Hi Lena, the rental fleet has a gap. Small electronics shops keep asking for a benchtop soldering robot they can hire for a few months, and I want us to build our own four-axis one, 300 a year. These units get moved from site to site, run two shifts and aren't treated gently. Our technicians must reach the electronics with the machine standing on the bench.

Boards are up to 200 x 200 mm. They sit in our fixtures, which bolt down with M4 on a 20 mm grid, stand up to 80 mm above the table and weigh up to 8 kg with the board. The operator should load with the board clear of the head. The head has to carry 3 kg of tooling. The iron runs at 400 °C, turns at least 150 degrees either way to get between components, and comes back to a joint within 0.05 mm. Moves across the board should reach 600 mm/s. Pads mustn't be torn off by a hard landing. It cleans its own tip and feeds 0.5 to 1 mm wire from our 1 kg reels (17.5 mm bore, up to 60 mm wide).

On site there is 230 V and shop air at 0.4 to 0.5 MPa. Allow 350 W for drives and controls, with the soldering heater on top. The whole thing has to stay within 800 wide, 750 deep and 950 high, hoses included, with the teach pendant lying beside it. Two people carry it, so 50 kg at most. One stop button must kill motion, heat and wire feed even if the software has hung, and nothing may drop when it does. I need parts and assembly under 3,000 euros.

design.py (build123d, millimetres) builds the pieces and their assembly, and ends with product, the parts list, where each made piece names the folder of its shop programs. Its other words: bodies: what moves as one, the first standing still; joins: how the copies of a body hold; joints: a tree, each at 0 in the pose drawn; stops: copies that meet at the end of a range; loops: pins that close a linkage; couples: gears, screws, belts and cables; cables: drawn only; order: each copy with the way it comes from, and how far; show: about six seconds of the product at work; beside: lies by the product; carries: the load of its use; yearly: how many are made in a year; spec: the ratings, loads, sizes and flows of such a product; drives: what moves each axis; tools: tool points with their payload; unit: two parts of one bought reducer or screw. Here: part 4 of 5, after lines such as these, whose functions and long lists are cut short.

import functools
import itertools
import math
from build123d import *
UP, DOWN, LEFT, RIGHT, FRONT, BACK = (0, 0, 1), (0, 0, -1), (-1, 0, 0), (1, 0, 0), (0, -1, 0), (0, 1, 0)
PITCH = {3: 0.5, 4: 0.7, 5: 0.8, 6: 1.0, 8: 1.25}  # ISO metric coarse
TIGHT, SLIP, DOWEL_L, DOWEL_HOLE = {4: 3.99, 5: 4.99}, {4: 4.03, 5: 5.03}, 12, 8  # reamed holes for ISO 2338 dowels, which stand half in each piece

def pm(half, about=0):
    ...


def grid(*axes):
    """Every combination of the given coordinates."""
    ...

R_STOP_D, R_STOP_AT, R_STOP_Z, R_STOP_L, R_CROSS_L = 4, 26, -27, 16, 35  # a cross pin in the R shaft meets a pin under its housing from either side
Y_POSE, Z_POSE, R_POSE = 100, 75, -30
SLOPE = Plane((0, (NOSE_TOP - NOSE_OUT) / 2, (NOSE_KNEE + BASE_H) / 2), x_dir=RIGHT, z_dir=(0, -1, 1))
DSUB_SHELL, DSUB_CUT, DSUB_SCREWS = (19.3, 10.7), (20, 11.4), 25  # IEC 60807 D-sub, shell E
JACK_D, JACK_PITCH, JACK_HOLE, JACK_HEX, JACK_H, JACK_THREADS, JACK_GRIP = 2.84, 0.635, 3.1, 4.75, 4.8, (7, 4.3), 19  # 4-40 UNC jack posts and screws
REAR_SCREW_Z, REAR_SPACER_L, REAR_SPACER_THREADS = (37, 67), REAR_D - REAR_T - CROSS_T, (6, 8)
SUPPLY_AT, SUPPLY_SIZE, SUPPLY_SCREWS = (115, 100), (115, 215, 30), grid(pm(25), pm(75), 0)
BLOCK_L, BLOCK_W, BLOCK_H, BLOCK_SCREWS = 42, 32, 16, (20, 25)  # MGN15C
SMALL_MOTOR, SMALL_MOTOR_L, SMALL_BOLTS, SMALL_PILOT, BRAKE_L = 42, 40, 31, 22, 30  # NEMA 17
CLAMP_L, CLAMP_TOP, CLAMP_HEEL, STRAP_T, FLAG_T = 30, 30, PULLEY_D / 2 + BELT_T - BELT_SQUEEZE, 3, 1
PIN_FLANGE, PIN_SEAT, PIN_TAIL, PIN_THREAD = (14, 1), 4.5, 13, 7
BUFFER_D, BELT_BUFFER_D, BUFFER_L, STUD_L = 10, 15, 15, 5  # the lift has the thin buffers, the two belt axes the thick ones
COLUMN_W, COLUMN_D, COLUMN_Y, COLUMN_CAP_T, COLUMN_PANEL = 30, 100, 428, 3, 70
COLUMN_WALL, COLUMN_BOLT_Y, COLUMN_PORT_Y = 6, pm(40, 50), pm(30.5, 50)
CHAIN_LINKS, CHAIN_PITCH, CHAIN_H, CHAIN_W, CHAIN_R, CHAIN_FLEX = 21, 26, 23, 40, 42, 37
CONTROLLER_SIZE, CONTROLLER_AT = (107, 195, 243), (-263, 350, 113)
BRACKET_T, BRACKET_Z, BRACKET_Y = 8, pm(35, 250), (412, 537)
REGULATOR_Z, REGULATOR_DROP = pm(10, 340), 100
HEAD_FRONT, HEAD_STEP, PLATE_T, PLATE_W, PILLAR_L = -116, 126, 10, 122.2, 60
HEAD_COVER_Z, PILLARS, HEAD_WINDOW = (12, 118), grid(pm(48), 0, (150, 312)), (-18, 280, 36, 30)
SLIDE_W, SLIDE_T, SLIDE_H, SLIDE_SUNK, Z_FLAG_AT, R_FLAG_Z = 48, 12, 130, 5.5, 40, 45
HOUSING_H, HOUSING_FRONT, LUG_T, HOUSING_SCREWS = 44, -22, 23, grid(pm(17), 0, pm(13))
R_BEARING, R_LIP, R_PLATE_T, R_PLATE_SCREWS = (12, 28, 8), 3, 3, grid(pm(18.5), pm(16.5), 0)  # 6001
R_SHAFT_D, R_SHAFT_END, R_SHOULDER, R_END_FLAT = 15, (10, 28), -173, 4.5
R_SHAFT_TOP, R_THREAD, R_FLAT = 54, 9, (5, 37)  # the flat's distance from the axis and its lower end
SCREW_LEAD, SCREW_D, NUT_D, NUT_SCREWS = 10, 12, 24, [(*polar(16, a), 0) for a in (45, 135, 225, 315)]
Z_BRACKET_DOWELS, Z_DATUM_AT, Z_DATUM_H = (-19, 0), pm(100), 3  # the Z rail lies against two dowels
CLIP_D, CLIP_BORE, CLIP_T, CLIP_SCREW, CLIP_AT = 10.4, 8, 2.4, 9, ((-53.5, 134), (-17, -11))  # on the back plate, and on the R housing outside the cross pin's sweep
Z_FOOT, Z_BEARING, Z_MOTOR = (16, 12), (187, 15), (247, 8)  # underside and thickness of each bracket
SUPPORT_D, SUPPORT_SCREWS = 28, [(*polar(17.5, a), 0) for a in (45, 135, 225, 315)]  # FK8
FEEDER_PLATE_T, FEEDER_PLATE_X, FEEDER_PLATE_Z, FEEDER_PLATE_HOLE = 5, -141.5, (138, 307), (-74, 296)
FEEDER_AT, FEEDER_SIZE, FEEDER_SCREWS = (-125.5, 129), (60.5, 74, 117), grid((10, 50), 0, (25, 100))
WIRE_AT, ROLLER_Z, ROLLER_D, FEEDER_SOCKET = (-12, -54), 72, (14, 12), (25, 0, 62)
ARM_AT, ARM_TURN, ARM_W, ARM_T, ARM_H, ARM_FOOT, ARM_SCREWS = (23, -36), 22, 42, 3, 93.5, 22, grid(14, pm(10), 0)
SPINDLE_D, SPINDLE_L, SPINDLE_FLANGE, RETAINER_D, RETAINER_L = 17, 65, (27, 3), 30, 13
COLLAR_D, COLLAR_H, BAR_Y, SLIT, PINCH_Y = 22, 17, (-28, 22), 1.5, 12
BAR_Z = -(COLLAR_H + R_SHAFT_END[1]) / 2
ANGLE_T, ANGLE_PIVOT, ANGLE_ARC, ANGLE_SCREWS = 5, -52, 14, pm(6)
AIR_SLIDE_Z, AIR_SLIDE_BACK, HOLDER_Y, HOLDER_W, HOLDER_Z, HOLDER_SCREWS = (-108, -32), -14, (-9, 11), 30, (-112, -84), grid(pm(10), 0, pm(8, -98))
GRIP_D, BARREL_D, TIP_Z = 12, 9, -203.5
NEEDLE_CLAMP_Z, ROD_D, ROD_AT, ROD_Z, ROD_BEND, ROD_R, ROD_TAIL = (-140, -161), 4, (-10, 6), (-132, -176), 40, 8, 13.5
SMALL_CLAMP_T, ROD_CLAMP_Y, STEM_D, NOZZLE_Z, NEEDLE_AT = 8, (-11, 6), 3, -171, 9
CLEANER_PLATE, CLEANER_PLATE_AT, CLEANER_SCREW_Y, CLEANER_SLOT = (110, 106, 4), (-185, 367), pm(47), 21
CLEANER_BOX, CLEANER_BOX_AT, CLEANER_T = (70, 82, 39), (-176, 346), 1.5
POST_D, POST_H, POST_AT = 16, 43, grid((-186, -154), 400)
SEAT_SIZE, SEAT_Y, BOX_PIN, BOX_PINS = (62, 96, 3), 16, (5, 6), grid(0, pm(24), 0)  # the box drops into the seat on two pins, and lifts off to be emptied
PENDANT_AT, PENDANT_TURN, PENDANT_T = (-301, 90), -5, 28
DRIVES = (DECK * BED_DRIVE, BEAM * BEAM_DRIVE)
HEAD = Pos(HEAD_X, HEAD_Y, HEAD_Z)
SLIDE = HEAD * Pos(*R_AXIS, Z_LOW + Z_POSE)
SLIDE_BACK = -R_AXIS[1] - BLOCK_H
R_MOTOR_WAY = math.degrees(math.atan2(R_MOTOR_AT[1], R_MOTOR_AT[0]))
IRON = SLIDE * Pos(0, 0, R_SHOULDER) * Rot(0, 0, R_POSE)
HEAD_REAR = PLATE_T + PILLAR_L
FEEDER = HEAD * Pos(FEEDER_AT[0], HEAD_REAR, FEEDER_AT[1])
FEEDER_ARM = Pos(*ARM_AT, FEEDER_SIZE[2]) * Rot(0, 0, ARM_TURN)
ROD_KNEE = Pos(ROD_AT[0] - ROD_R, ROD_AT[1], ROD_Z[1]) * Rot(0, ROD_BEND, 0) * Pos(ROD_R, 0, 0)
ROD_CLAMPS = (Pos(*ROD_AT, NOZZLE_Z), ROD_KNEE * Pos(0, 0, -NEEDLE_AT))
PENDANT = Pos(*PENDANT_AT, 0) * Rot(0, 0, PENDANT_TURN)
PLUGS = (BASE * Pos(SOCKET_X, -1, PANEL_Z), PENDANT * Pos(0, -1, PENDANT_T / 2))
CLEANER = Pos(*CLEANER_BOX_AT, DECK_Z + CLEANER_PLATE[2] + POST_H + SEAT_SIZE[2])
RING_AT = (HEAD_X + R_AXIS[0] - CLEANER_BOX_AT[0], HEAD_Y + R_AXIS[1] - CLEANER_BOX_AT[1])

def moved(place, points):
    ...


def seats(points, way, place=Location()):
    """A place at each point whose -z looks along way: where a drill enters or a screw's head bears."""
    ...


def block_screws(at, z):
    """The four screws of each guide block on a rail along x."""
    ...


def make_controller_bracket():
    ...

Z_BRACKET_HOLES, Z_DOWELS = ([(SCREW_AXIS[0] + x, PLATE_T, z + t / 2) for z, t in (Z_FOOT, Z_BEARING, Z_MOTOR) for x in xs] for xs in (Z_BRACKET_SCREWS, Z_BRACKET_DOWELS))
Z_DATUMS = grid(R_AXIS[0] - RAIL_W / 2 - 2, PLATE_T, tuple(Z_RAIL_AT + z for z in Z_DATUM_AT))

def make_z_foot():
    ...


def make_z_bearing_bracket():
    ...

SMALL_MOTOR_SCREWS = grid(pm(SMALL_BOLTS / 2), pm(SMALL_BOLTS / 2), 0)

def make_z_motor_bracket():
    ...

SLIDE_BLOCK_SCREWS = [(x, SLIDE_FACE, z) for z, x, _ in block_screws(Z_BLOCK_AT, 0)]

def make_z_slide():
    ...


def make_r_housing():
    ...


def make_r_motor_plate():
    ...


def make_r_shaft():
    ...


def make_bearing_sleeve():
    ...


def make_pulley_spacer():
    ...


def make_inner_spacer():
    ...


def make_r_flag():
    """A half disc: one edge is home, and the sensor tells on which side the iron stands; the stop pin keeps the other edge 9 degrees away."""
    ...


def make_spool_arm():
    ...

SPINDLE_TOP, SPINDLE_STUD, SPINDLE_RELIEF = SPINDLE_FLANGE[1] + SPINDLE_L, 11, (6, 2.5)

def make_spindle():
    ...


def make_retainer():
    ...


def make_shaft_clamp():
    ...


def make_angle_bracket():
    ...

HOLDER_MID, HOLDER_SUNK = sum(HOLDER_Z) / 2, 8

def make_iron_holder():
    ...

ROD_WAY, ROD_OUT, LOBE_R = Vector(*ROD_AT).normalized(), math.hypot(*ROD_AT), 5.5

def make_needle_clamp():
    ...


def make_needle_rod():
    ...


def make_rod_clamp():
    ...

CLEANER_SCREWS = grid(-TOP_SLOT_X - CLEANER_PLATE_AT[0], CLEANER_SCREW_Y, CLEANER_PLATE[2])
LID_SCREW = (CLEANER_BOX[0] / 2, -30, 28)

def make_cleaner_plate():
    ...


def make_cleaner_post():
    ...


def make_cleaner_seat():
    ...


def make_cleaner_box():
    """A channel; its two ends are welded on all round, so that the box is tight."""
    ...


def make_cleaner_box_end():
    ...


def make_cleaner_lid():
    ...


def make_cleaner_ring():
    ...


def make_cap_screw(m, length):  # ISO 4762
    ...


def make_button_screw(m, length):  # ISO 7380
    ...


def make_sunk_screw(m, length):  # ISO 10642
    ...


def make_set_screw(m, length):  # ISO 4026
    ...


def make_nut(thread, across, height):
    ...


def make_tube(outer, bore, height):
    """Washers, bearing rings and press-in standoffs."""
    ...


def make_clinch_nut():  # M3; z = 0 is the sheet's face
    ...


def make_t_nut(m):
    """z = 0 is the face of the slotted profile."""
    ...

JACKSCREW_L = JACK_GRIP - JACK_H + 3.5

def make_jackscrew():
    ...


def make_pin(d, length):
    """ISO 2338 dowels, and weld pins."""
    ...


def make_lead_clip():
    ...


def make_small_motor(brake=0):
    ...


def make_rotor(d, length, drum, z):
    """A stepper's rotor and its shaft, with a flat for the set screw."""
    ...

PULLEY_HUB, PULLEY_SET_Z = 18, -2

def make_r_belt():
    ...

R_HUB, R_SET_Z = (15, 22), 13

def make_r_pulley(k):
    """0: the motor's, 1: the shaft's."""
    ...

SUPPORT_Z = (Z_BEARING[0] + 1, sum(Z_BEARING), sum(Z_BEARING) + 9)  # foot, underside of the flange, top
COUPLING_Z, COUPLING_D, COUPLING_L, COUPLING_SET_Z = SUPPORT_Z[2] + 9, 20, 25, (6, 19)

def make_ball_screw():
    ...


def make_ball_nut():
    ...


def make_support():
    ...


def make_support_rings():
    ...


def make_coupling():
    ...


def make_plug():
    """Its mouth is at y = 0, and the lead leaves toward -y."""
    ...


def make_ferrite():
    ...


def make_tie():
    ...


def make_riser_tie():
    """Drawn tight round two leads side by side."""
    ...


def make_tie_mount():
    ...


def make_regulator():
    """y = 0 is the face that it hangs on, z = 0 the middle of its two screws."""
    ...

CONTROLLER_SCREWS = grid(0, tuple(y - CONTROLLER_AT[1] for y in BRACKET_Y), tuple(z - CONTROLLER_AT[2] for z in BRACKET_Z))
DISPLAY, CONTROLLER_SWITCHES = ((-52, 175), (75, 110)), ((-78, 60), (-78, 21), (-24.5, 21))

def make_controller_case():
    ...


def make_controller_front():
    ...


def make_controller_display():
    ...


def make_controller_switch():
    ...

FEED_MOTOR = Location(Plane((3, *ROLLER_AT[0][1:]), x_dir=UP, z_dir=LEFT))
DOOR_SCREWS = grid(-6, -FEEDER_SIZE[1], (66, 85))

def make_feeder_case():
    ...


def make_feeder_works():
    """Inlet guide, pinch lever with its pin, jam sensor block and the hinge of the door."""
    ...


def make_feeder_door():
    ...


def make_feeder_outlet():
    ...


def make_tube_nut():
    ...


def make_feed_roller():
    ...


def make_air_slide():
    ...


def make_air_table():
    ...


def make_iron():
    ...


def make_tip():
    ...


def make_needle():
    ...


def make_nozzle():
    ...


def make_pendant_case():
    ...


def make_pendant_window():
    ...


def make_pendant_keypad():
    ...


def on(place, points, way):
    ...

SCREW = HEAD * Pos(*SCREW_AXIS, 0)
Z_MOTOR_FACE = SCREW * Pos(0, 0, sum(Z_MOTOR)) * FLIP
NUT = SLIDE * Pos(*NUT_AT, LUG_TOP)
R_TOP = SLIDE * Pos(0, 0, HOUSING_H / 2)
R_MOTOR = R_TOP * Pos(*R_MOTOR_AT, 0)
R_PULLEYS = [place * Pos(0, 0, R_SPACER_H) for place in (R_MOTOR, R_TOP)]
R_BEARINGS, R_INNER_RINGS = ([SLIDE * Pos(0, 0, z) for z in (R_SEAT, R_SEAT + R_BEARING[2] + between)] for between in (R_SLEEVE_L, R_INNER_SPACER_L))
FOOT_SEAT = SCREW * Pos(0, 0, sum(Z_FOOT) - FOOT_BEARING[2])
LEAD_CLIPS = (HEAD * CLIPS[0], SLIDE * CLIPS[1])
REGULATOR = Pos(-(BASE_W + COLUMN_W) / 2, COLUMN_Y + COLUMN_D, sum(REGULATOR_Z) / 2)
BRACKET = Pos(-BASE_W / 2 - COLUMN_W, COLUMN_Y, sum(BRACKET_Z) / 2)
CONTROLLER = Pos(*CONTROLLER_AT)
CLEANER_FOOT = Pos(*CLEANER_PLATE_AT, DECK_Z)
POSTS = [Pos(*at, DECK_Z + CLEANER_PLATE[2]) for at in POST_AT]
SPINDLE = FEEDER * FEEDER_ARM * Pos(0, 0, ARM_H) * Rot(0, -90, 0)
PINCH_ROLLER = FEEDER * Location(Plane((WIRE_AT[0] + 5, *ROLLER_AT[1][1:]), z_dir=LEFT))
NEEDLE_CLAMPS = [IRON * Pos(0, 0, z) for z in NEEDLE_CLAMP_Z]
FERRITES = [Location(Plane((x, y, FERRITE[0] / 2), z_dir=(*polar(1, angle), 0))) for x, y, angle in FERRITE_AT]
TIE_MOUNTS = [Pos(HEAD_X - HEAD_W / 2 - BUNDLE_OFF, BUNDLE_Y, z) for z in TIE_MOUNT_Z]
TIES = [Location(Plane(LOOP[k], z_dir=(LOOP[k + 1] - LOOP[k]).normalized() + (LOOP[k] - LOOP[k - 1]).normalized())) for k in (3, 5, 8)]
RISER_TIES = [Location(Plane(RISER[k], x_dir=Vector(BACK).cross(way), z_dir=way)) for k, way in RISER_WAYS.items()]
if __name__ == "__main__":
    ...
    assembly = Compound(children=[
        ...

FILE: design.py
        *[p * make_button_screw(5, 12) for p in on(HEAD * Pos(0, HEAD_REAR + FEEDER_PLATE_T, 0), PILLARS, FRONT)],  # Pillar screw
        SCREW * Pos(0, 0, Z_FOOT[0]) * make_z_foot(),  # Z foot-1
        SCREW * Pos(0, 0, Z_BEARING[0]) * make_z_bearing_bracket(),  # Z bearing bracket-1
        SCREW * Pos(0, 0, Z_MOTOR[0]) * make_z_motor_bracket(),  # Z motor bracket-1
        *[p * make_cap_screw(4, 12) for p in on(HEAD * Pos(0, -4.5, 0), Z_BRACKET_HOLES, FRONT)],  # Z bracket screw
        *[p * make_pin(4, DOWEL_L) for points, proud in ((Z_DOWELS, DOWEL_L / 2), (Z_DATUMS, Z_DATUM_H)) for p in on(HEAD * Pos(0, -PLATE_T - proud, 0), points, FRONT)],  # Z dowel
        *[p * make_lead_clip() for p in LEAD_CLIPS],  # Lead clip
        *[p * Pos(CLIP_SCREW, 0, CLIP_T) * make_button_screw(3, 8) for p in LEAD_CLIPS],  # Clip screw
        FOOT_SEAT * make_tube(12.5, 8, 7),  # Foot bearing inner ring-1
        FOOT_SEAT * make_tube(22, 13.2, 7),  # Foot bearing outer ring-1
        SCREW * make_ball_screw(),  # Ball screw-1
        NUT * make_ball_nut(),  # Ball nut-1
        *[p * make_cap_screw(4, 16) for p in on(NUT * Pos(0, 0, 10), NUT_SCREWS, DOWN)],  # Ball nut screw
        SCREW * make_support(),  # Screw support-1
        SCREW * make_support_rings(),  # Support bearing inner rings-1
        *[p * make_cap_screw(3, 12) for p in on(SCREW * Pos(0, 0, SUPPORT_Z[2] - 4), SUPPORT_SCREWS, DOWN)],  # Support screw
        SCREW * Pos(0, 0, SUPPORT_Z[2] + 0.5) * make_nut(8, 13, 4),  # Z locknut, thread lock-1
        SCREW * Pos(0, 0, COUPLING_Z) * make_coupling(),  # Coupling-1
        Z_MOTOR_FACE * make_small_motor(BRAKE_L),  # Z motor-1
        Z_MOTOR_FACE * make_rotor(5, 22, 22, (-30, -10)),  # Z motor rotor-1
        *[p * make_cap_screw(3, 12) for p in on(SCREW * Pos(0, 0, Z_MOTOR[0]), SMALL_MOTOR_SCREWS, UP)],  # Z motor screw
        SLIDE * make_z_slide(),  # Z slide-1
        *[p * make_cap_screw(3, 10) for p in on(SLIDE * Pos(0, SLIDE_SUNK, 0), SLIDE_BLOCK_SCREWS, BACK)],  # Slide screw
        SLIDE * make_r_housing(),  # R housing-1
        *[p * make_cap_screw(4, 20) for p in on(SLIDE * Pos(0, SLIDE_BACK, 0), HOUSING_SCREWS, FRONT)],  # Housing screw
        *[p * make_tube(17.1, 12, 8) for p in R_INNER_RINGS],  # R bearing inner ring
        *[p * make_tube(28, 17.7, 8) for p in R_BEARINGS],  # R bearing outer ring
        R_BEARINGS[0] * Pos(0, 0, R_BEARING[2]) * make_bearing_sleeve(),  # Bearing sleeve-1
        R_BEARINGS[0] * Pos(0, 0, R_BEARING[2]) * make_inner_spacer(),  # Inner spacer-1
        SLIDE * Pos(0, R_STOP_AT, -(HOUSING_H + R_STOP_L) / 2) * make_pin(R_STOP_D, R_STOP_L),  # R stop pin-1
        on(SLIDE * Rot(0, 0, R_POSE), [(0, R_SHAFT_D / 2, R_STOP_Z)], BACK)[0] * make_pin(R_STOP_D, R_CROSS_L),  # R cross pin-1
        R_TOP * make_r_motor_plate(),  # R motor plate-1
        *[p * make_button_screw(4, 8) for p in on(R_TOP * Pos(0, 0, R_PLATE_T), R_PLATE_SCREWS, DOWN)],  # R plate screw, thread lock
        R_MOTOR * make_small_motor(),  # R motor-1
        R_MOTOR * make_rotor(5, 22, 22, (-30, -10)),  # R motor rotor-1
        *[p * make_button_screw(3, 6) for p in on(R_MOTOR * Pos(0, 0, R_PLATE_T), SMALL_MOTOR_SCREWS, DOWN)],  # R motor screw
        R_PULLEYS[0] * make_r_pulley(0),  # R motor pulley-1
        R_PULLEYS[1] * Rot(0, 0, R_POSE) * make_r_pulley(1),  # R shaft pulley-1
        R_PULLEYS[1] * Rot(0, 0, R_MOTOR_WAY) * make_r_belt(),  # R belt-1
        SLIDE * Rot(0, 0, R_POSE) * make_r_shaft(),  # R shaft-1
        R_INNER_RINGS[1] * Pos(0, 0, R_BEARING[2]) * make_pulley_spacer(),  # Pulley spacer-1
        SLIDE * Pos(0, 0, R_FLAG_Z) * Rot(0, 0, R_POSE) * make_r_flag(),  # R flag-1
        SLIDE * Pos(0, 0, R_FLAG_Z + FLAG_T) * make_nut(12, 18, 6),  # R locknut, thread lock-1

        IRON * make_shaft_clamp(),  # Shaft clamp-1
        on(IRON, [(COLLAR_D / 2, PINCH_Y, BAR_Z)], LEFT)[0] * make_cap_screw(4, 20),  # Pinch screw-1
        on(IRON, [(-R_END_FLAT - 5, 0, BAR_Z)], RIGHT)[0] * make_set_screw(4, 5),  # Shaft set screw, thread lock-1
        IRON * Pos(0, BAR_Y[0], 0) * make_angle_bracket(),  # Angle bracket-1
        *[p * make_cap_screw(3, 10) for p in on(IRON * Pos(0, BAR_Y[0] - ANGLE_T, 0), grid(ANGLE_SCREWS, 0, BAR_Z) + grid(0, 0, (ANGLE_PIVOT, ANGLE_PIVOT + ANGLE_ARC)), BACK)],  # Angle screw
        IRON * make_air_slide(),  # Air slide-1
        IRON * make_air_table(),  # Air slide table-1
        IRON * make_iron_holder(),  # Iron holder-1
        *[p * make_cap_screw(3, 16) for p in on(IRON * Pos(0, HOLDER_Y[1] - HOLDER_SUNK, 0), HOLDER_SCREWS, FRONT)],  # Holder screw
        on(IRON, [(0, GRIP_D / 2 + 5 - 0.02, HOLDER_MID)], FRONT)[0] * make_set_screw(4, 5),  # Iron set screw-1
        IRON * make_iron(),  # Soldering iron-1
        IRON * make_tip(),  # Soldering tip-1
        *[p * make_needle_clamp() for p in NEEDLE_CLAMPS],  # Needle clamp
        *[on(p, [(BARREL_D / 2 + 6 - 0.02, 0, 0)], LEFT)[0] * make_cap_screw(3, 6) for p in NEEDLE_CLAMPS],  # Barrel screw, high-temperature thread lock
        IRON * Pos(*ROD_AT, ROD_Z[1]) * make_needle_rod(),  # Needle rod-1
        *[IRON * p * make_rod_clamp() for p in ROD_CLAMPS],  # Rod clamp
        *[p * make_set_screw(3, 4) for p in (*(on(q, [ROD_WAY * (ROD_OUT + ROD_D / 2 + 4)], -ROD_WAY)[0] for q in NEEDLE_CLAMPS), *(on(IRON * q, [(0, ROD_D / 2 + 4, 0)], FRONT)[0] for q in ROD_CLAMPS),
                                             *(on(IRON * q, [(0, -ROD_AT[1] - STEM_D / 2 - 4, 0)], BACK)[0] for q in ROD_CLAMPS))],  # Rod set screw
        IRON * ROD_CLAMPS[0] * Pos(0, -ROD_AT[1], 0) * make_nozzle(),  # Air nozzle-1
        IRON * ROD_CLAMPS[1] * Pos(0, -ROD_AT[1], 0) * make_needle(),  # Wire needle-1

        FEEDER * make_feeder_case(),  # Feeder case-1
        FEEDER * make_feeder_works(),  # Feeder works-1
        FEEDER * make_feeder_door(),  # Feeder door-1
        FEEDER * Pos(*WIRE_AT, 0) * make_feeder_outlet(),  # Feeder outlet-1
        FEEDER * Pos(*WIRE_AT, 0) * make_tube_nut(),  # Feed tube nut-1
        FEEDER * FEED_MOTOR * make_small_motor(),  # Feed motor-1
        FEEDER * FEED_MOTOR * make_feed_roller(),  # Feed roller-1
        PINCH_ROLLER * make_tube(ROLLER_D[1], 4.06, 10),  # Pinch roller-1
        *[p * make_button_screw(4, 12) for p in on(FEEDER * Pos(0, FEEDER_PLATE_T, 0), FEEDER_SCREWS, FRONT)],  # Feeder screw
        FEEDER * FEEDER_ARM * make_spool_arm(),  # Spool arm-1
        *[p * make_button_screw(4, 8) for p in on(FEEDER * FEEDER_ARM * Pos(0, 0, ARM_T), ARM_SCREWS, DOWN)],  # Arm screw
        SPINDLE * make_spindle(),  # Spool spindle-1
        on(SPINDLE, [(0, 0, -ARM_T)], UP)[0] * make_button_screw(5, 10),  # Spindle screw, thread lock-1
        SPINDLE * Pos(0, 0, SPINDLE_TOP) * make_retainer(),  # Spool retainer-1

        BRACKET * make_controller_bracket(),  # Controller bracket-1
        *[p * make_sunk_screw(4, 16) for p in seats(grid(CONTROLLER_AT[0], tuple(COLUMN_Y + y for y in COLUMN_PORT_Y), BRACKET_Z), RIGHT)],  # Bracket screw
        CONTROLLER * make_controller_case(),  # Controller case-1
        CONTROLLER * make_controller_front(),  # Controller front-1
        CONTROLLER * Pos(DISPLAY[0][0], 0, DISPLAY[0][1]) * make_controller_display(),  # Controller display-1
        *[CONTROLLER * Pos(x, 0, z) * make_controller_switch() for x, z in CONTROLLER_SWITCHES],  # Controller switch
        *[p * make_button_screw(4, 12) for p in on(CONTROLLER * Pos(BRACKET_T, 0, 0), CONTROLLER_SCREWS, LEFT)],  # Controller screw
        REGULATOR * make_regulator(),  # Filter regulator-1
        *[p * make_button_screw(4, 8) for p in seats(grid(REGULATOR.position.X, REGULATOR.position.Y + 2, REGULATOR_Z), FRONT)],  # Regulator screw
        CLEANER_FOOT * make_cleaner_plate(),  # Cleaner plate-1
        *[CLEANER_FOOT * Pos(x, y, 0) * make_t_nut(4) for x, y, _ in CLEANER_SCREWS],  # Cleaner nut
        *[p * make_cap_screw(4, 10) for p in on(CLEANER_FOOT, CLEANER_SCREWS, DOWN)],  # Cleaner screw
        *[p * make_cleaner_post() for p in POSTS],  # Cleaner post
        *[on(p, [(0, 0, -CLEANER_PLATE[2])], UP)[0] * make_sunk_screw(4, 10) for p in POSTS],  # Post screw
        CLEANER * make_cleaner_seat(),  # Cleaner seat-1
        *[p * Pos(0, 0, POST_H + SEAT_SIZE[2]) * make_button_screw(4, 10) for p in POSTS],  # Seat screw
        CLEANER * make_cleaner_box(),  # Cleaner box-1
        *[CLEANER * Rot(0, 0, a) * Pos(0, -CLEANER_BOX[1] / 2, 0) * make_cleaner_box_end() for a in (0, 180)],  # Cleaner box end
        *[p * make_pin(*BOX_PIN) for p in on(CLEANER, BOX_PINS, UP)],  # Box pin
        CLEANER * Pos(0, 0, CLEANER_BOX[2]) * make_cleaner_lid(),  # Cleaner lid-1
        on(CLEANER, [LID_SCREW], LEFT)[0] * make_cap_screw(3, 6),  # Lid screw-1
        on(CLEANER * Pos(-2 * CLEANER_T - 0.1, 0, 0), [LID_SCREW], RIGHT)[0] * make_clinch_nut(),  # Lid nut-1
        CLEANER * Pos(*RING_AT, CLEANER_BOX[2] + CLEANER_T) * make_cleaner_ring(),  # Cleaner ring-1
        PENDANT * make_pendant_case(),  # Pendant case-1
        PENDANT * Pos(0, 0, PENDANT_T - 1) * make_pendant_window(),  # Pendant display-1
        PENDANT * Pos(0, 0, PENDANT_T - 1) * make_pendant_keypad(),  # Pendant keypad-1
        *[p * make_plug() for p in PLUGS],  # Pendant plug
        *[p * make_jackscrew() for plug in PLUGS for p in on(plug, grid(pm(DSUB_SCREWS / 2), -JACK_GRIP, 0), BACK)],  # Jackscrew
        *[p * make_ferrite() for p in FERRITES],  # Ferrite
        *[p * make_tie_mount() for p in TIE_MOUNTS],  # Tie mount
        *[p * make_tie() for p in TIES],  # Cable tie
        *[p * make_riser_tie() for p in RISER_TIES],  # Riser tie
    ])


# ================================================================ product
def made(name, material, finish, **more):
    return {name: {"folder": name.lower().replace(" ", "_"), "material": material, "finish": finish, **more}}


def bought(name, what, finish, material, grams, *threads):
    return {name: {"bought": what, "finish": finish, "material": material, "grams": grams, **({"threads": [t for group in threads for t in group]} if threads else {})}}


def standard(what, *names):
    return {name: {"bought": what} for name in names}


def threads(points, way, d, length, male=False, pitch=None):
    return [{"male": male, "d": d, "pitch": pitch or PITCH[d], "from": list(p), "to": list(Vector(p) + Vector(way) * length)} for p in points]


def n(name, first=1, last=None):
    """Names of copies: n(name) the first, n(name, 4) the first four, n(name, 5, 8) the fifth to the eighth."""
    return [f"{name}-{k}" for k in (range(1, first + 1) if last is None else range(first, last + 1))]


def one(*names):
    return [name if name[-1].isdigit() else f"{name}-1" for name in names]


def put(copies, way=UP, travel=30):
    return {"put": one(copies) if isinstance(copies, str) else copies, "from": list(way), "travel": travel}


def group(name, steps, way, travel):
    return [{"group": name, "steps": steps}, put([f"@{name}"], way, travel)]


def spot(place, point=(0, 0, 0)):
    return list(moved(place, [point])[0])


def facing(place, way):
    return list((place * Pos(*way)).position - place.position)


EXTRUDED, PLATE, SHEET, STEEL, STAINLESS = "aluminium 6063-T6", "aluminium 6061-T6", "aluminium 5052-H32", "steel DC01", "stainless steel 304"
WHITE, CREAM, BLACK = "#e9e6da paint", "#e6dbc0 paint", "black plastic"
ORIGIN = [(0, 0, 0)]
FEEDER_UNIT, CONTROLLER_UNIT, PENDANT_UNIT = "solder wire feeder 24 V, 0.5 to 1.2 mm, with NEMA 17 stepper motor 0.4 N m and jam sensor", "soldering controller 100-240 V 150 W with heater and feeder outputs, 24 V enable input, RS-232, thermal cut-out", "teach pendant 5 V with RS-232"
BELT_MOTOR, Z_STEPPER, R_STEPPER = "NEMA 23 stepper motor 1.2 N m 3 A", "NEMA 17 stepper motor 0.45 N m 1.7 A with 24 V power-off brake 0.3 N m", "NEMA 17 stepper motor 0.45 N m 1.7 A"
CHAIN_UNIT, BALL_SCREW, SUPPORT_UNIT = "cable chain 18 x 32 R42", "ball screw 1210, 12 mm, lead 10, with flange nut", "FK8 support unit with paired angular-contact bearings"
AIR_SLIDE, IRON_UNIT, ROCKER_UNIT = "air cylinder with slide table, bore 10, stroke 15, with flow controls and a 3 N spring buffer", "cartridge soldering iron 24 V 130 W with thermocouple", "rocker switch KCD4 250 V 16 A, two poles"

PIECES = {
    **{k: v for name in ("Left side member", "Right side member", "Front housing", "Y bed", "Y cover", "Saddle", "Left column", "Right column", "Beam", "Beam cover") for k, v in made(name, EXTRUDED, WHITE).items()},
    **{k: v for name in ("End cap", "Rear panel", "Y end plate", "Column cap", "Beam end piece", "Beam rear cover") for k, v in made(name, SHEET, WHITE).items()},
    **{k: v for name in ("Deck", "Tray", "Head cover", "Head lid") for k, v in made(name, STEEL, WHITE).items()},
    **{k: v for name in ("Cross plate", "Table", "Belt clamp", "Controller bracket", "Head back plate", "Feeder plate", "Z foot", "Z bearing bracket", "Z motor bracket", "Z slide", "R housing", "Bearing sleeve",
                         "Pulley spacer", "Inner spacer", "Y stop", "Shaft clamp", "Iron holder") for k, v in made(name, PLATE, "aluminium").items()},
    **{k: v for name in ("Motor plate", "Belt strap", "R motor plate", "Chain shelf") for k, v in made(name, "mild steel S235", "zinc steel").items()},
    **{k: v for name in ("Home flag", "R flag", "Needle rod", "Cleaner plate", "Cleaner seat", "Cleaner box", "Cleaner box end", "Cleaner lid") for k, v in made(name, STAINLESS, "stainless steel").items()},
    **{k: v for name in ("Cleaner post", "Needle clamp", "Rod clamp") for k, v in made(name, "stainless steel 303", "stainless steel").items()},
    **made("Idler pin", "alloy steel 42CrMo4", "blackened steel", threads=threads([(0, 0, -PIN_TAIL)], UP, 5, PIN_THREAD, True)), **made("Angle bracket", "aluminium 7075-T6", "aluminium"),
    **made("R shaft", "alloy steel 42CrMo4", "chrome", threads=threads([(0, 0, R_SHAFT_TOP)], DOWN, 12, R_THREAD, True, 1)),
    **made("Spool spindle", PLATE, "aluminium", threads=threads([(0, 0, SPINDLE_TOP + SPINDLE_STUD)], DOWN, 8, SPINDLE_STUD - SPINDLE_RELIEF[1], True)),
    **made("Spool retainer", PLATE, "aluminium", threads=threads(ORIGIN, UP, 8, RETAINER_L)),
    **made("X carriage", EXTRUDED, "aluminium"), **made("Spool arm", "structural steel S355", CREAM), **made("Cleaner ring", "stainless steel 303", "stainless steel"), **made("Supply carrier", SHEET, "aluminium"), **made("Motion board", "FR4", "green"),

    **standard("ISO4762 M3x6", "Sensor screw", "Barrel screw, high-temperature thread lock", "Lid screw"),
    **standard("ISO4762 M3x10", "Saddle screw", "Carriage screw", "Slide screw", "Angle screw"),
    **standard("ISO4762 M3x12", "Deck screw", "Rail screw", "Support screw", "Z motor screw"),
    **standard("ISO4762 M3x16", "Y clamp screw", "Long carriage screw", "Holder screw"),
    **standard("ISO4762 M4x10", "Tension screw", "Motor screw", "Cleaner screw"),
    **standard("ISO4762 M4x12", "Z bracket screw"),
    **standard("ISO4762 M4x16", "Ball nut screw"),
    **standard("ISO4762 M4x20", "Housing screw", "Pinch screw"),
    **standard("ISO4762 M5x12", "Table screw", "Head screw"),
    **standard("ISO4762 M5x16", "Foot screw", "Y stop screw"),
    **standard("ISO4762 M6x12", "Column bolt"),
    **standard("ISO4762 M6x20", "Frame bolt", "Beam bolt"),
    **standard("ISO7380 M3x4", "Flag screw"),
    **standard("ISO7380 M3x6", "Rear cover screw", "Chain screw", "Head cover screw", "R motor screw"),
    **standard("ISO7380 M3x8", "Clip screw", "Board screw", "Y cover screw"),
    **standard("ISO7380 M3x10", "End cap screw", "Socket screw"),
    **standard("ISO7380 M4x6", "Supply screw"),
    **standard("ISO7380 M4x8", "Tray screw", "Skin screw", "Rear panel screw", "Shelf screw", "R plate screw, thread lock", "Arm screw", "Regulator screw", "Earth screw"),
    **standard("ISO7380 M4x10", "End plate screw", "Column cap screw", "Seat screw"), **standard("ISO7380 M4x20", "Fan screw"),
    **standard("ISO7380 M4x12", "Feeder screw", "Controller screw"),
    **standard("ISO7380 M4x16", "Beam cover screw"),
    **standard("ISO7380 M5x10", "Spindle screw, thread lock"),
    **standard("ISO7380 M5x12", "Pillar screw"),
    **standard("ISO10642 M3x8", "Strap screw"), **standard("ISO10642 M4x10", "Post screw"), **standard("ISO10642 M4x16", "Bracket screw"),
    **standard("ISO4026 M3x4", "Rod set screw"), **standard("ISO4026 M4x5", "Hub set screw, thread lock", "Shaft set screw, thread lock", "Iron set screw"),
    **standard("ISO2338 5x12", "Column dowel", "Beam dowel"), **standard("ISO2338 4x12", "Z dowel"), **standard("ISO2338 4x16", "R stop pin"), **standard("ISO2338 4x35", "R cross pin"),
    **standard("ISO4032 M3", "Socket nut", "Valve nut"), **standard("ISO4032 M4", "Earth nut", "Tray nut"), **standard("ISO4035 M4", "Fan nut, thread lock"),
    **standard("ISO4032 M5", "Idler nut, thread lock"), **standard("ISO7089 M5", "Idler washer"), **standard("CLINCH M3", "Deck nut"), **standard("STANDOFF M3x10", "Standoff"),
    **standard("STUD M4x12", "Earth stud", "Tray stud"), **standard("STUD M4x16", "Fuse block stud"), **standard("STUD M3x25", "Valve stud"), **standard("STUD M3x8", "Deck stud"),
    **standard("ISO4035 M8x1", "Z locknut, thread lock"), **standard("ISO4035 M12x1", "R locknut, thread lock"), **standard("DIN6799 4", "Idler clip"),
    **standard("BEARING 695", "Idler bearing inner ring", "Idler bearing outer ring"),
    **standard("BEARING 608", "Foot bearing inner ring", "Foot bearing outer ring"),
    **standard("BEARING 6001", "R bearing inner ring", "R bearing outer ring"),

    **bought("Foot", "rubber foot 20 x 15 with steel washer", "black rubber", "rubber", 5),
    **bought("Buffer", "rubber buffer 10 x 15 with M4 stud", "black rubber", "rubber", 3, threads(ORIGIN, DOWN, 4, STUD_L, True)),
    **{k: v for name in ("Y buffer", "X buffer") for k, v in bought(name, "rubber buffer 15 x 15 with M4 stud", "black rubber", "rubber", 5, threads(ORIGIN, DOWN, 4, STUD_L, True)).items()},
    **bought("Rear spacer", "hexagon spacer M4 x 12, male and female", "zinc steel", "steel", 4, threads(ORIGIN, DOWN, 4, REAR_SPACER_THREADS[0], True), threads([(0, 0, REAR_SPACER_L)], DOWN, 4, REAR_SPACER_THREADS[1])),
    **bought("Jack post", "D-sub jack post 4-40 UNC", "chrome", "brass", 1, threads(ORIGIN, DOWN, JACK_D, JACK_THREADS[0], True, JACK_PITCH), threads([(0, 0, JACK_H)], DOWN, JACK_D, JACK_THREADS[1], pitch=JACK_PITCH)),
    **bought("Jack nut", "hexagon nut 4-40 UNC, small pattern", "chrome", "brass", 0.2, threads(ORIGIN, UP, JACK_D, 1.6, pitch=JACK_PITCH)),
    **bought("Jackscrew", "D-sub thumb screw 4-40 UNC", "#1e2a5e plastic", "steel", 2, threads([(0, 0, -JACKSCREW_L)], UP, JACK_D, 5, True, JACK_PITCH)),
    **bought("Lid nut", "self-clinching nut M3, type SP, hardened for stainless sheet", "stainless steel", "stainless steel", 0.3, threads([(0, 0, 1.5)], DOWN, 3, 2.4)),
    **bought("Box pin", "weld pin 5 x 6, ISO 13918 UT", "stainless steel", STAINLESS, 1),
    **bought("Lead clip", "nylon P-clip, 8 mm", BLACK, "PA6", 1),
    **bought("Grommet", "rubber grommet 20", "black rubber", "rubber", 1),
    **bought("Base bush", "rubber cable sleeve 26 x 31", "black rubber", "rubber", 3), **bought("Column bush", "rubber cable sleeve 26 x 6", "black rubber", "rubber", 0.6), **bought("Beam bush", "rubber cable sleeve 26 x 9", "black rubber", "rubber", 0.9),
    **bought("Column nut", "T-nut M6, slot 6", "zinc steel", "steel", 3, threads([(0, 0, -0.2)], DOWN, 6, 6)),
    **bought("Cleaner nut", "T-nut M4, slot 6", "zinc steel", "steel", 3, threads([(0, 0, -0.2)], DOWN, 4, 6)),
    **bought("Pillar", "hexagon spacer M5 x 60, male and female", "zinc steel", "steel", 38, threads(ORIGIN, DOWN, 5, 8, True), threads([(0, 0, PILLAR_L)], DOWN, 5, 10)),
    **bought("Rail", "MGN15 profile rail 440", "steel", "steel", 465),
    **bought("Z rail", "MGN15 profile rail 240", "steel", "steel", 255),
    **bought("Guide block", "MGN15C guide block", "steel", "steel", 59, threads(block_screws((0,), BLOCK_H), DOWN, 3, 4)),
    **bought("Belt motor", BELT_MOTOR, "black paint", "steel", 570), **bought("Belt motor rotor", BELT_MOTOR, "steel", "steel", 130),
    **bought("Z motor", Z_STEPPER, "black paint", "steel", 400, threads(SMALL_MOTOR_SCREWS, DOWN, 3, 4.5)), **bought("Z motor rotor", Z_STEPPER, "steel", "steel", 60),
    **bought("R motor", R_STEPPER, "black paint", "steel", 230, threads(SMALL_MOTOR_SCREWS, DOWN, 3, 4.5)), **bought("R motor rotor", R_STEPPER, "steel", "steel", 60),
    **bought("Pulley", "toothed pulley HTD 3M, 20 teeth, bore 8", "aluminium", "aluminium", 14, threads([(4, 0, PULLEY_SET_Z)], RIGHT, 4, 5)),
    **bought("Idler", "toothed idler pulley HTD 3M, 20 teeth, for 695 bearings", "aluminium", "aluminium", 7),
    **bought("Idler spacer", "distance sleeve 5.2 x 7 x 10", "zinc steel", "steel", 1.4),
    **bought("Belt", "toothed belt HTD 3M, 3 mm pitch, 15 wide, 858 long", "black rubber", "rubber", 32),
    **bought("R motor pulley", "toothed pulley GT2, 20 teeth, bore 5", "aluminium", "aluminium", 6, threads([(2.5, 0, R_SET_Z)], RIGHT, 4, 5)),
    **bought("R shaft pulley", "toothed pulley GT2, 60 teeth, bore 12", "aluminium", "aluminium", 30, threads([(6, 0, R_SET_Z)], RIGHT, 4, 5)),
    **bought("R belt", "toothed belt GT2, 2 mm pitch, 6 wide, 200 long", "black rubber", "rubber", 2),
    **bought("Ball screw", BALL_SCREW, "steel", "steel", 165, threads([(0, 0, SUPPORT_Z[2] + 7)], DOWN, 8, 8, True, 1)), **bought("Ball nut", BALL_SCREW, "steel", "steel", 140),
    **bought("Screw support", SUPPORT_UNIT, "blackened steel", "steel", 110), **bought("Support bearing inner rings", SUPPORT_UNIT, "steel", "steel", 25),
    **bought("Coupling", "flexible shaft coupling 20 x 25, bores 5 and 6", "aluminium", "aluminium", 18, threads([(3, 0, COUPLING_SET_Z[0])], RIGHT, 4, 7), threads([(2.5, 0, COUPLING_SET_Z[1])], RIGHT, 4, 7.5)),
    **bought("Home sensor", "slotted optical home switch 24 V", BLACK, "PBT", 8),
    **bought("Chain fixed end", CHAIN_UNIT, "#2b2d30 plastic", "PA6", 7), **bought("Chain link", CHAIN_UNIT, "#2b2d30 plastic", "PA6", 8), **bought("Chain moving end", CHAIN_UNIT, "#2b2d30 plastic", "PA6", 7),

    **bought("Power supply", "enclosed power supply 100-240 V to 24 V 350 W", "aluminium", "aluminium", 760, threads(SUPPLY_SCREWS, UP, 4, 5)),
    **bought("Stepper driver", "stepper driver DM542, 20-50 V 4.2 A", "black paint", "aluminium", 280),
    **bought("Earth lug", "toothed ring terminal M4", "steel", "copper", 1),
    **bought("Stop relay", "flange relay 24 V coil, 30 A contacts", "dark grey plastic", "PBT", 90),
    **bought("Fuse block", "blade fuse block, 4 ways with 0 V bus, 32 V 65 A", BLACK, "PBT", 90), **bought("Driver fuse", "blade fuse 32 V 5 A", "#c8a064 plastic", "PA6", 1.5),
    **bought("Slide valve", "solenoid valve 5/2, 24 V 2.5 W, with 4 mm fittings and silencers", "aluminium", "aluminium", 110),
    **bought("Blow valve", "solenoid valve 2/2, normally shut, 24 V 2.5 W, with 4 mm fittings", "aluminium", "aluminium", 100),
    **bought("Air branch", "plug-in Y branch, 6 mm stem to two 4 mm tubes", BLACK, "PBT", 6),
    **bought("Fan", "fan 60 x 15, 24 V 2 W", BLACK, "PBT", 40),
    **bought("Mains inlet", "IEC 60320 C14 inlet with fuse 250 V 5 A", BLACK, "PA6", 25),
    **bought("Mains switch", ROCKER_UNIT, BLACK, "PA6", 12), **bought("Mains rocker", ROCKER_UNIT, "#b01820 plastic", "PC", 3),
    **bought("Push button", "stainless push button 19 mm, 24 V", "stainless steel", "stainless steel", 22, threads(ORIGIN, DOWN, 19, 16, True, 1)),
    **bought("Button nut", "panel nut M19 x 1", "steel", "brass", 3, threads(ORIGIN, UP, 19, 3, pitch=1)),
    **bought("Emergency stop", "latching mushroom stop button 16 mm, two break contacts", "#d0302c plastic", "PC", 20, threads(ORIGIN, DOWN, 16, 14, True, 1)),
    **bought("Panel nut", "panel nut M16 x 1", "steel", "brass", 2, threads(ORIGIN, UP, 16, 3, pitch=1)),
    **bought("Pendant socket", "D-sub DE-15 panel socket", "steel", "steel", 7), **bought("Signal socket", "D-sub DC-37 panel socket", "steel", "steel", 18),
    **bought("Controller socket", "round panel socket GX16, 7 pins", "chrome", "zinc", 12, threads(ORIGIN, DOWN, 16, 14, True, 1)),
    **bought("Air bulkhead", "push-in bulkhead fitting 6 mm", "chrome", "brass", 14, threads(ORIGIN, DOWN, 12, 14, True, 1)),
    **bought("Bulkhead nut", "panel nut M12 x 1", "steel", "brass", 2, threads(ORIGIN, UP, 12, 3, pitch=1)),
    **bought("Filter regulator", "air filter regulator 0.05 to 0.85 MPa with gauge and bracket", "dark grey paint", "aluminium", 260),
    **bought("Controller case", CONTROLLER_UNIT, "#55585e paint", "steel", 3000, threads(CONTROLLER_SCREWS, LEFT, 4, 7)), **bought("Controller front", CONTROLLER_UNIT, "#9a9da0 paint", "aluminium", 300),
    **bought("Controller display", CONTROLLER_UNIT, "#2a2b2c plastic", "glass", 150), **bought("Controller switch", CONTROLLER_UNIT, BLACK, "PA6", 5),
    **bought("Feeder case", FEEDER_UNIT, CREAM, "aluminium", 650, threads(FEEDER_SCREWS, FRONT, 4, 8), threads(moved(FEEDER_ARM, ARM_SCREWS), DOWN, 4, 8)),
    **bought("Feeder works", FEEDER_UNIT, "steel", "steel", 260, threads(DOOR_SCREWS, BACK, 3, 3.5, True), threads([(*WIRE_AT, 33)], UP, 6, 6)),
    **bought("Feeder door", FEEDER_UNIT, "clear", "PC", 15, threads(DOOR_SCREWS, BACK, 3, 3.5)),
    **bought("Feeder outlet", FEEDER_UNIT, "brass", "brass", 11, threads([(0, 0, 15), (0, 0, 33)], UP, 6, 6, True)),
    **bought("Feed tube nut", FEEDER_UNIT, "white plastic", "PTFE", 3, threads([(0, 0, 15)], UP, 6, 6)), **bought("Feed motor", FEEDER_UNIT, "black paint", "steel", 230),
    **bought("Feed roller", FEEDER_UNIT, "steel", "steel", 70), **bought("Pinch roller", FEEDER_UNIT, "steel", "steel", 8),
    **bought("Air slide", AIR_SLIDE, "aluminium", "aluminium", 70, threads(grid(0, BAR_Y[0], (ANGLE_PIVOT, ANGLE_PIVOT + ANGLE_ARC)), BACK, 3, 6)),
    **bought("Air slide table", AIR_SLIDE, "steel", "steel", 60, threads(moved(Pos(0, HOLDER_Y[0], 0), HOLDER_SCREWS), FRONT, 3, 5)),
    **bought("Soldering iron", IRON_UNIT, "stainless steel", "stainless steel", 140), **bought("Soldering tip", IRON_UNIT, "blackened steel", "copper", 2),
    **bought("Wire needle", "solder wire needle for wire to 1.2 mm", "stainless steel", "stainless steel", 2),
    **bought("Air nozzle", "blow nozzle with 4 mm push-in fitting", "steel", "brass", 5),
    **bought("Pendant case", PENDANT_UNIT, "#7c7c6c plastic", "ABS", 300, threads(grid(pm(DSUB_SCREWS / 2), -1 - JACK_H, PENDANT_T / 2), BACK, JACK_D, JACK_THREADS[1], pitch=JACK_PITCH)), **bought("Pendant display", PENDANT_UNIT, "#1f2022 plastic", "PC", 30), **bought("Pendant keypad", PENDANT_UNIT, "#8b979e plastic", "PET", 10),
    **bought("Pendant plug", "moulded D-sub DE-15 plug", "#1e2a5e plastic", "PVC", 20),
    **bought("Ferrite", "ferrite sleeve 19 x 36", BLACK, "ferrite", 30),
    **bought("Cable tie", "cable tie 3 x 100", BLACK, "PA6", 0.5), **bought("Riser tie", "cable tie 3 x 140", BLACK, "PA6", 0.6), **bought("Tie mount", "self-adhesive cable clip, 12 mm", BLACK, "PA6", 1),
}

def belt_drive_steps(k, axis, out, along):
    """Sensor, idler and motor of the k-th belt drive; out points away from its web."""
    behind, two, four = tuple(-v for v in out), (2 * k - 1, 2 * k), (4 * k - 3, 4 * k)
    inner, outer = n("Idler bearing inner ring", *two), n("Idler bearing outer ring", *two)
    across = facing(DRIVES[k - 1], RIGHT)
    return [put(f"Home sensor-{k}", out, 40), put(n("Sensor screw", *two), out), put(f"Idler pin-{k}", out, 40), put(f"Idler washer-{k}", behind, 15), put(f"Idler nut, thread lock-{k}", behind, 15),
            *group(f"{axis} idler", [put(f"Idler-{k}"), put([inner[0], outer[0]], behind, 10), put(f"Idler spacer-{k}", out, 20), put([inner[1], outer[1]], out, 10)], out, 45),
            put(f"Idler clip-{k}", [-v for v in across], 8),
            *group(f"{axis} motor", [put([f"Belt motor-{k}", f"Belt motor rotor-{k}"]), put(f"Motor plate-{k}", out), put(n("Motor screw", *four), behind, 60), put(f"Pulley-{k}", out),
                                     put(f"Hub set screw, thread lock-{k}", along, 10)], behind, 100),
            put(n("Tension screw", *four), behind, 70)]


def belt_steps(k, axis, out, side):
    """The clamp is closed on the endless belt at the bench; with the motor slid in, the belt is then laid over its pulleys, and the motor drawn back."""
    two, other = (2 * k - 1, 2 * k), tuple(-v for v in side)
    bench = [put(f"Belt-{k}"), put(f"Belt clamp-{k}", out), put(f"Belt strap-{k}", side), put(n("Strap screw", *two), side), put(f"Home flag-{k}", out), put(n("Flag screw", *two), other)]
    return group(f"{axis} belt", bench, out, 45)


def bearing(name, k=1):
    return [f"{name} bearing inner ring-{k}", f"{name} bearing outer ring-{k}"]


SLOPE_OUT, SLOPE_IN = list(SLOPE.z_dir), list(-SLOPE.z_dir)
IRON_RIGHT, IRON_LEFT, IRON_FRONT, IRON_BACK = (facing(IRON, way) for way in (RIGHT, LEFT, FRONT, BACK))
CHAIN_COPIES = [*one("Chain fixed end"), *n("Chain link", CHAIN_LINKS), *one("Chain moving end")]
FEEDER_COPIES = one("Feeder case", "Feeder works", "Feeder door", "Feeder outlet", "Feed tube nut", "Feed motor")
TRAY_INSERTS = n("Standoff", 6) + n("Earth stud") + n("Tray stud", 14) + n("Fuse block stud", 2) + n("Valve stud", 4)
PENDANT_COPIES = one("Pendant case", "Pendant display", "Pendant keypad")

ORDER = [
    put("Y bed"), put("Rail-1"), put(n("Rail screw", 11)), put(n("Guide block", 2), FRONT, 260),
    put(n("Y stop", 2)), put(n("Y stop screw", 2)), put("Y buffer-1", BACK, 10), put("Y buffer-2", FRONT, 10),
    *belt_drive_steps(1, "Y", UP, BACK), *belt_steps(1, "Y", UP, LEFT), put("Saddle", UP, 50), put(n("Y clamp screw", 2)), put(n("Saddle screw", 8)),
    put("Cross plate-1", FRONT), put(n("Frame bolt", 5, 6), FRONT), put(one("Left side member", "Right side member"), BACK, 500), put(n("Frame bolt", 4), FRONT),
    put(n("Column nut", 1, 2) + n("Column nut", 5, 6) + n("Cleaner nut"), BACK, 230), put(n("Column nut", 3, 4) + n("Column nut", 7, 8) + ["Cleaner nut-2"], BACK, 140),
    *(step for k in (1, 2) for step in group(f"deck {k}", [put(f"Deck-{k}"), put(n("Deck stud", 2 * k - 1, 2 * k), BACK, 10), put(n("Deck nut", 2 * k - 1, 2 * k), FRONT, 10)], BACK, 500)),
    put("Cross plate-2", BACK), put("Earth lug-4", BACK), put("Earth screw", BACK), put(n("Frame bolt", 7, 12), BACK),
    put(n("Deck screw", 4), BACK), put(n("Rear spacer", 4), BACK),
    *group("tray", [put("Tray"), put(TRAY_INSERTS, DOWN), put("Earth lug"), put("Earth nut"), *group("supply", [put("Power supply"), put("Supply carrier", DOWN), put(n("Supply screw", 4), DOWN)], UP, 30),
                    put(n("Stepper driver", 4) + one("Stop relay", "Fuse block", "Slide valve", "Blow valve")), put(n("Tray nut", 16) + n("Valve nut", 4), UP, 100), put(n("Driver fuse", 4)),
                    put("Motion board"), put(n("Board screw", 6))], DOWN, 110),
    put(n("Tray screw", 8), DOWN), put(n("Foot", 4), DOWN), put(n("Foot screw", 4), DOWN),
    *group("front housing", [put("Front housing"), put("Earth stud-2", DOWN), put("Earth lug-2", UP, 15), put("Earth nut-2", UP, 15),
                             put(n("Push button", 3) + n("Emergency stop"), SLOPE_OUT, 40), put(n("Button nut", 3) + n("Panel nut"), SLOPE_IN, 35),
                             put(one("Mains switch", "Mains rocker"), FRONT), put("Pendant socket", FRONT), put(n("Jack post", 2), FRONT), put(n("Jack nut", 2), BACK)], FRONT, 50),
    put(n("Skin screw", 4), DOWN), put("End cap-1", LEFT), put(n("End cap screw", 3), LEFT), put("End cap-2", RIGHT), put(n("End cap screw", 4, 6), RIGHT),
    *group("rear panel", [put("Rear panel"), put("Earth stud-3", BACK), put("Earth lug-3", FRONT), put("Earth nut-3", FRONT),
                          put(one("Signal socket", "Mains inlet", "Controller socket", "Air bulkhead"), BACK, 40), put(n("Socket screw", 2) + n("Jack post", 3, 4), BACK),
                          put(one("Panel nut-2", "Bulkhead nut", "Fan") + n("Socket nut", 2) + n("Jack nut", 3, 4), FRONT), put(n("Fan screw", 4), BACK), put(n("Fan nut, thread lock", 4) + n("Air branch"), FRONT)], BACK, 50),
    put(n("Rear panel screw", 4), BACK),
    put("Y end plate-2", BACK), put(n("End plate screw", 3, 4), BACK), put("Y cover"), put(n("Y cover screw", 3, 4), BACK),
    put("Y end plate-1", FRONT), put(n("End plate screw", 2) + n("Y cover screw", 2), FRONT), put("Table"), put(n("Table screw", 4)),
    put(n("Column dowel", 2), LEFT, 10), put(n("Column dowel", 3, 4), RIGHT, 10),
    put("Base bush", LEFT), put("Left column", LEFT), put("Column bush", RIGHT), put(n("Column bolt", 4), LEFT, 45), put("X buffer-1", RIGHT),
    *group("beam", [put("Beam"), put("Beam bush"), put(n("Beam dowel", 2), LEFT, 10), put(n("Beam dowel", 3, 4), RIGHT, 10),
                    put(n("Rail", 2, 3), FRONT, 40), put(n("Rail screw", 12, 33), FRONT, 40), put(n("Guide block", 3, 6), LEFT, 130),
                    *belt_drive_steps(2, "X", FRONT, RIGHT), *belt_steps(2, "X", FRONT, UP),
                    put("X carriage", FRONT, 50), put(n("Carriage screw", 10) + n("Long carriage screw", 8), FRONT, 40),
                    put("Beam rear cover", BACK), put(n("Rear cover screw", 6), BACK)], RIGHT, 30),
    put(n("Beam bolt", 4), LEFT, 50), *group("right column", [put("Right column"), put("X buffer-2", LEFT)], RIGHT, 30), put(n("Column bolt", 5, 8), RIGHT, 45),
    put(n("Beam bolt", 5, 8), RIGHT, 50), put(n("Column cap", 2)), put(n("Column cap screw", 4)),
    put(n("Beam end piece", 2), FRONT), put("Beam cover", RIGHT, 520), put(n("Beam cover screw", 4), FRONT),
    *group("Z stage", [
        put("Head back plate"), put(n("Z dowel", 2) + n("Z dowel", 7, 8), FRONT, 15), put("Z rail", FRONT), put(n("Rail screw", 34, 39), FRONT), put("Lead clip-1", FRONT), put("Clip screw-1", FRONT),
        *group("Z foot", [put("Z foot"), put(bearing("Foot"))], FRONT, 60), put(n("Z bracket screw", 2), BACK),
        *group("Z slide", [
            put("Z slide"), put(n("Guide block", 7, 8), BACK), put(n("Slide screw", 8), FRONT), put("Home sensor-4", FRONT), put(n("Sensor screw", 7, 8), FRONT),
            put("Home flag-3", LEFT), put(n("Flag screw", 5, 6), LEFT),
            *group("R spindle", [
                put("R housing"), put("R stop pin", DOWN, 15), put("Lead clip-2", LEFT), put("Clip screw-2", LEFT),
                # the lower bearing is pressed on by its inner ring, and the cartridge into the housing by the outer rings and their sleeve
                *group("R cartridge", [put("R shaft"), put(bearing("R", 1), UP, 80), put("Inner spacer", UP, 70), put("Bearing sleeve", UP, 70), put(bearing("R", 2), UP, 50)], UP, 230),
                put("R cross pin", IRON_FRONT, 20), put("R motor plate", UP, 40), put(n("R plate screw, thread lock", 4)), put("Pulley spacer", UP, 40), put("R shaft pulley"), put("R flag"), put("R locknut, thread lock"),
                put("Hub set screw, thread lock-6", IRON_RIGHT, 10), put(one("R motor", "R motor rotor"), DOWN, 50), put(n("R motor screw", 4)), put("R motor pulley"), put("Hub set screw, thread lock-5", RIGHT, 10),
                {"put": ["R belt-1"], "in_place": "wound"}], FRONT, 40),  # laid on with the motor slid in
            put(n("Housing screw", 4), BACK)], UP, 400),
        put("Home sensor-3", FRONT), put(n("Sensor screw", 5, 6), FRONT), put(one("Ball screw", "Ball nut"), UP, 200), put(n("Ball nut screw", 4)),
        *group("Z bearing", [put("Z bearing bracket"), put("Buffer-2", DOWN), put(one("Screw support", "Support bearing inner rings")), put(n("Support screw", 4))], UP, 70),
        put(n("Z dowel", 3, 4), BACK, 20), put(n("Z bracket screw", 3, 4), BACK), put("Z locknut, thread lock"), put("Coupling"), put("Hub set screw, thread lock-3", RIGHT, 10),
        *group("Z motor", [put("Z motor bracket"), put(one("Z motor", "Z motor rotor")), put(n("Z motor screw", 4), DOWN)], UP, 30),
        put(n("Z dowel", 5, 6), BACK, 20), put(n("Z bracket screw", 5, 6), BACK), put("Hub set screw, thread lock-4", RIGHT, 10), put(n("Pillar", 4), BACK)], FRONT, 80),
    put(n("Head screw", 4), FRONT, 70), put("Buffer-1", UP, 10),
    put("Feeder plate", BACK), put(n("Pillar screw", 4), BACK), put("Chain shelf", BACK), put(n("Shelf screw", 2), BACK),
    *({"put": [name], "in_place": "opened"} for name in CHAIN_COPIES), put(n("Chain screw", 4)),  # the chain comes clipped together, and is laid on whole
    *group("head cover", [put("Head cover"), put("Head lid"), put("Grommet", LEFT)], FRONT, 200), put(n("Head cover screw", 2), LEFT), put(n("Head cover screw", 3, 4), RIGHT),
    put([*FEEDER_COPIES, *one("Feed roller", "Pinch roller")], FRONT, 90), put(n("Feeder screw", 4), BACK),
    put("Spool arm"), put(n("Arm screw", 2), UP, 12),
    put("Spool spindle", facing(SPINDLE, UP)), put("Spindle screw, thread lock", facing(SPINDLE, DOWN), 12), put("Spool retainer", facing(SPINDLE, UP)),
    *group("soldering unit", [
        put("Iron holder"), put(one("Soldering iron", "Soldering tip"), UP, 125), put("Iron set screw", IRON_BACK),
        *group("needle adjuster", [put("Needle rod"), put("Rod clamp-1", UP, 50), put("Rod set screw-3", IRON_BACK), put("Air nozzle", IRON_LEFT), put("Rod clamp-2", facing(IRON * ROD_KNEE, DOWN)), put("Rod set screw-4", IRON_BACK),
                                   put("Needle clamp-2", UP, 40), put("Needle clamp-1"), put(n("Rod set screw", 2), facing(IRON, tuple(ROD_WAY)))], DOWN, 80),
        put(n("Barrel screw, high-temperature thread lock", 2), IRON_RIGHT), put("Wire needle", facing(IRON * ROD_KNEE, LEFT)), put(n("Rod set screw", 5, 6), IRON_FRONT),
        put(one("Air slide", "Air slide table"), IRON_FRONT), put(n("Holder screw", 4), IRON_BACK),
        put("Angle bracket", IRON_FRONT), put(n("Angle screw", 3, 4), IRON_FRONT), put("Shaft clamp"), put(n("Angle screw", 2), IRON_FRONT)], DOWN, 35),
    put("Shaft set screw, thread lock", IRON_LEFT, 10), put("Pinch screw", IRON_RIGHT),
    put("Controller bracket", LEFT), put(n("Bracket screw", 4), LEFT), put(one("Controller case", "Controller front", "Controller display") + n("Controller switch", 3), LEFT), put(n("Controller screw", 4), RIGHT),
    put("Filter regulator", BACK), put(n("Regulator screw", 2), BACK, 12),
    *group("cleaner stand", [put("Cleaner plate"), put(n("Cleaner post", 2)), put(n("Post screw", 2), DOWN), put("Cleaner seat"), put(n("Seat screw", 2))], FRONT, 150), put(n("Cleaner screw", 2), UP, 15),
    *group("dross box", [put("Cleaner box"), put("Cleaner box end-1", FRONT), put("Cleaner box end-2", BACK), put(n("Box pin", 2), DOWN),
                         *group("cleaner lid", [put("Cleaner lid"), put("Lid nut", LEFT, 10)], UP, 30), put("Lid screw", RIGHT), put("Cleaner ring")], UP, 10),
    put("Pendant plug-1", FRONT), put(n("Jackscrew", 2), FRONT), put(PENDANT_COPIES), put("Pendant plug-2", facing(PENDANT, FRONT)), put(n("Jackscrew", 3, 4), facing(PENDANT, FRONT)),
    put(n("Ferrite", 2)), put(n("Tie mount", 3), LEFT, 10), {"put": n("Cable tie", 3) + n("Riser tie", 2), "in_place": "tied"},
]

BODIES = {
    "frame": ["Y bed-1"],
    "table": [*one("Saddle", "Table", "Belt clamp", "Belt strap", "Home flag"), *n("Table screw", 4), *n("Saddle screw", 8), *n("Y clamp screw", 2), *n("Guide block", 2), *n("Strap screw", 2), *n("Flag screw", 2)],
    "head": [*one("X carriage", "Belt clamp-2", "Belt strap-2", "Home flag-2", "Head back plate", "Head cover", "Head lid", "Grommet", "Feeder plate", "Z rail", "Z foot", "Z bearing bracket", "Z motor bracket",
                  "Foot bearing outer ring", "Screw support", "Z motor", "Home sensor-3", "Chain shelf", "Chain moving end", "Spool arm", "Spool spindle", "Spindle screw, thread lock", "Spool retainer"), *FEEDER_COPIES,
             *n("Guide block", 3, 6), *n("Carriage screw", 10), *n("Long carriage screw", 8), *n("Strap screw", 3, 4), *n("Flag screw", 3, 4), *n("Head screw", 4), *n("Head cover screw", 4), *n("Pillar", 4),
             *n("Pillar screw", 4), *n("Rail screw", 34, 39), *n("Z bracket screw", 6), *n("Support screw", 4), *n("Z motor screw", 4), *n("Buffer", 2), *n("Z dowel", 8), *one("Lead clip", "Clip screw"), *n("Sensor screw", 5, 6), *n("Shelf screw", 2),
             *n("Chain screw", 3, 4), *n("Feeder screw", 4), *n("Arm screw", 2), *n("Tie mount", 3), *n("Cable tie", 3)],  # the ties sway with the loop that they bind
    "lift": [*one("Z slide", "R housing", "Ball nut", "Bearing sleeve", "R motor plate", "R motor", "R belt", "Home sensor-4", "Home flag-3", "R stop pin", "Lead clip-2", "Clip screw-2"), *n("Guide block", 7, 8), *n("Slide screw", 8),
             *n("Housing screw", 4), *n("Ball nut screw", 4), *n("R bearing outer ring", 2), *n("R plate screw, thread lock", 4), *n("R motor screw", 4), *n("Sensor screw", 7, 8), *n("Flag screw", 5, 6)],
    "spindle": [*one("R shaft", "Pulley spacer", "R shaft pulley", "R flag", "R locknut, thread lock", "Hub set screw, thread lock-6", "Shaft clamp", "Pinch screw", "Angle bracket", "Air slide"),
                *one("Inner spacer", "R cross pin", "Shaft set screw, thread lock"), *n("R bearing inner ring", 2), *n("Angle screw", 4)],
    "iron": [*one("Air slide table", "Iron holder", "Iron set screw", "Soldering iron", "Soldering tip", "Needle rod", "Air nozzle", "Wire needle"), *n("Holder screw", 4), *n("Needle clamp", 2),
             *n("Barrel screw, high-temperature thread lock", 2), *n("Rod clamp", 2), *n("Rod set screw", 6)],
    **{f"{axis} rotor": [f"Belt motor rotor-{k}", f"Pulley-{k}", f"Hub set screw, thread lock-{k}"] for k, axis in ((1, "Y"), (2, "X"))},
    **{f"{axis} idler": [f"Idler-{k}", *n("Idler bearing outer ring", 2 * k - 1, 2 * k)] for k, axis in ((1, "Y"), (2, "X"))},
    "Z rotor": [*one("Z motor rotor", "Coupling", "Ball screw", "Support bearing inner rings", "Z locknut, thread lock", "Foot bearing inner ring"), *n("Hub set screw, thread lock", 3, 4)],
    "R rotor": one("R motor rotor", "R motor pulley", "Hub set screw, thread lock-5"),
    "feed roller": one("Feed roller"),
    "pinch roller": one("Pinch roller"),
}
BODIES.update({f"chain link {k}": [f"Chain link-{k}"] for k in range(1, CHAIN_LINKS + 1)})


def joint(name, kind, parent, child, place, span=None, axis=UP, **more):
    return {"name": name, "type": kind, "on": parent, "moves": child, "at": spot(place), "axis": facing(place, axis), **({"range": list(span)} if span else {}), **more}
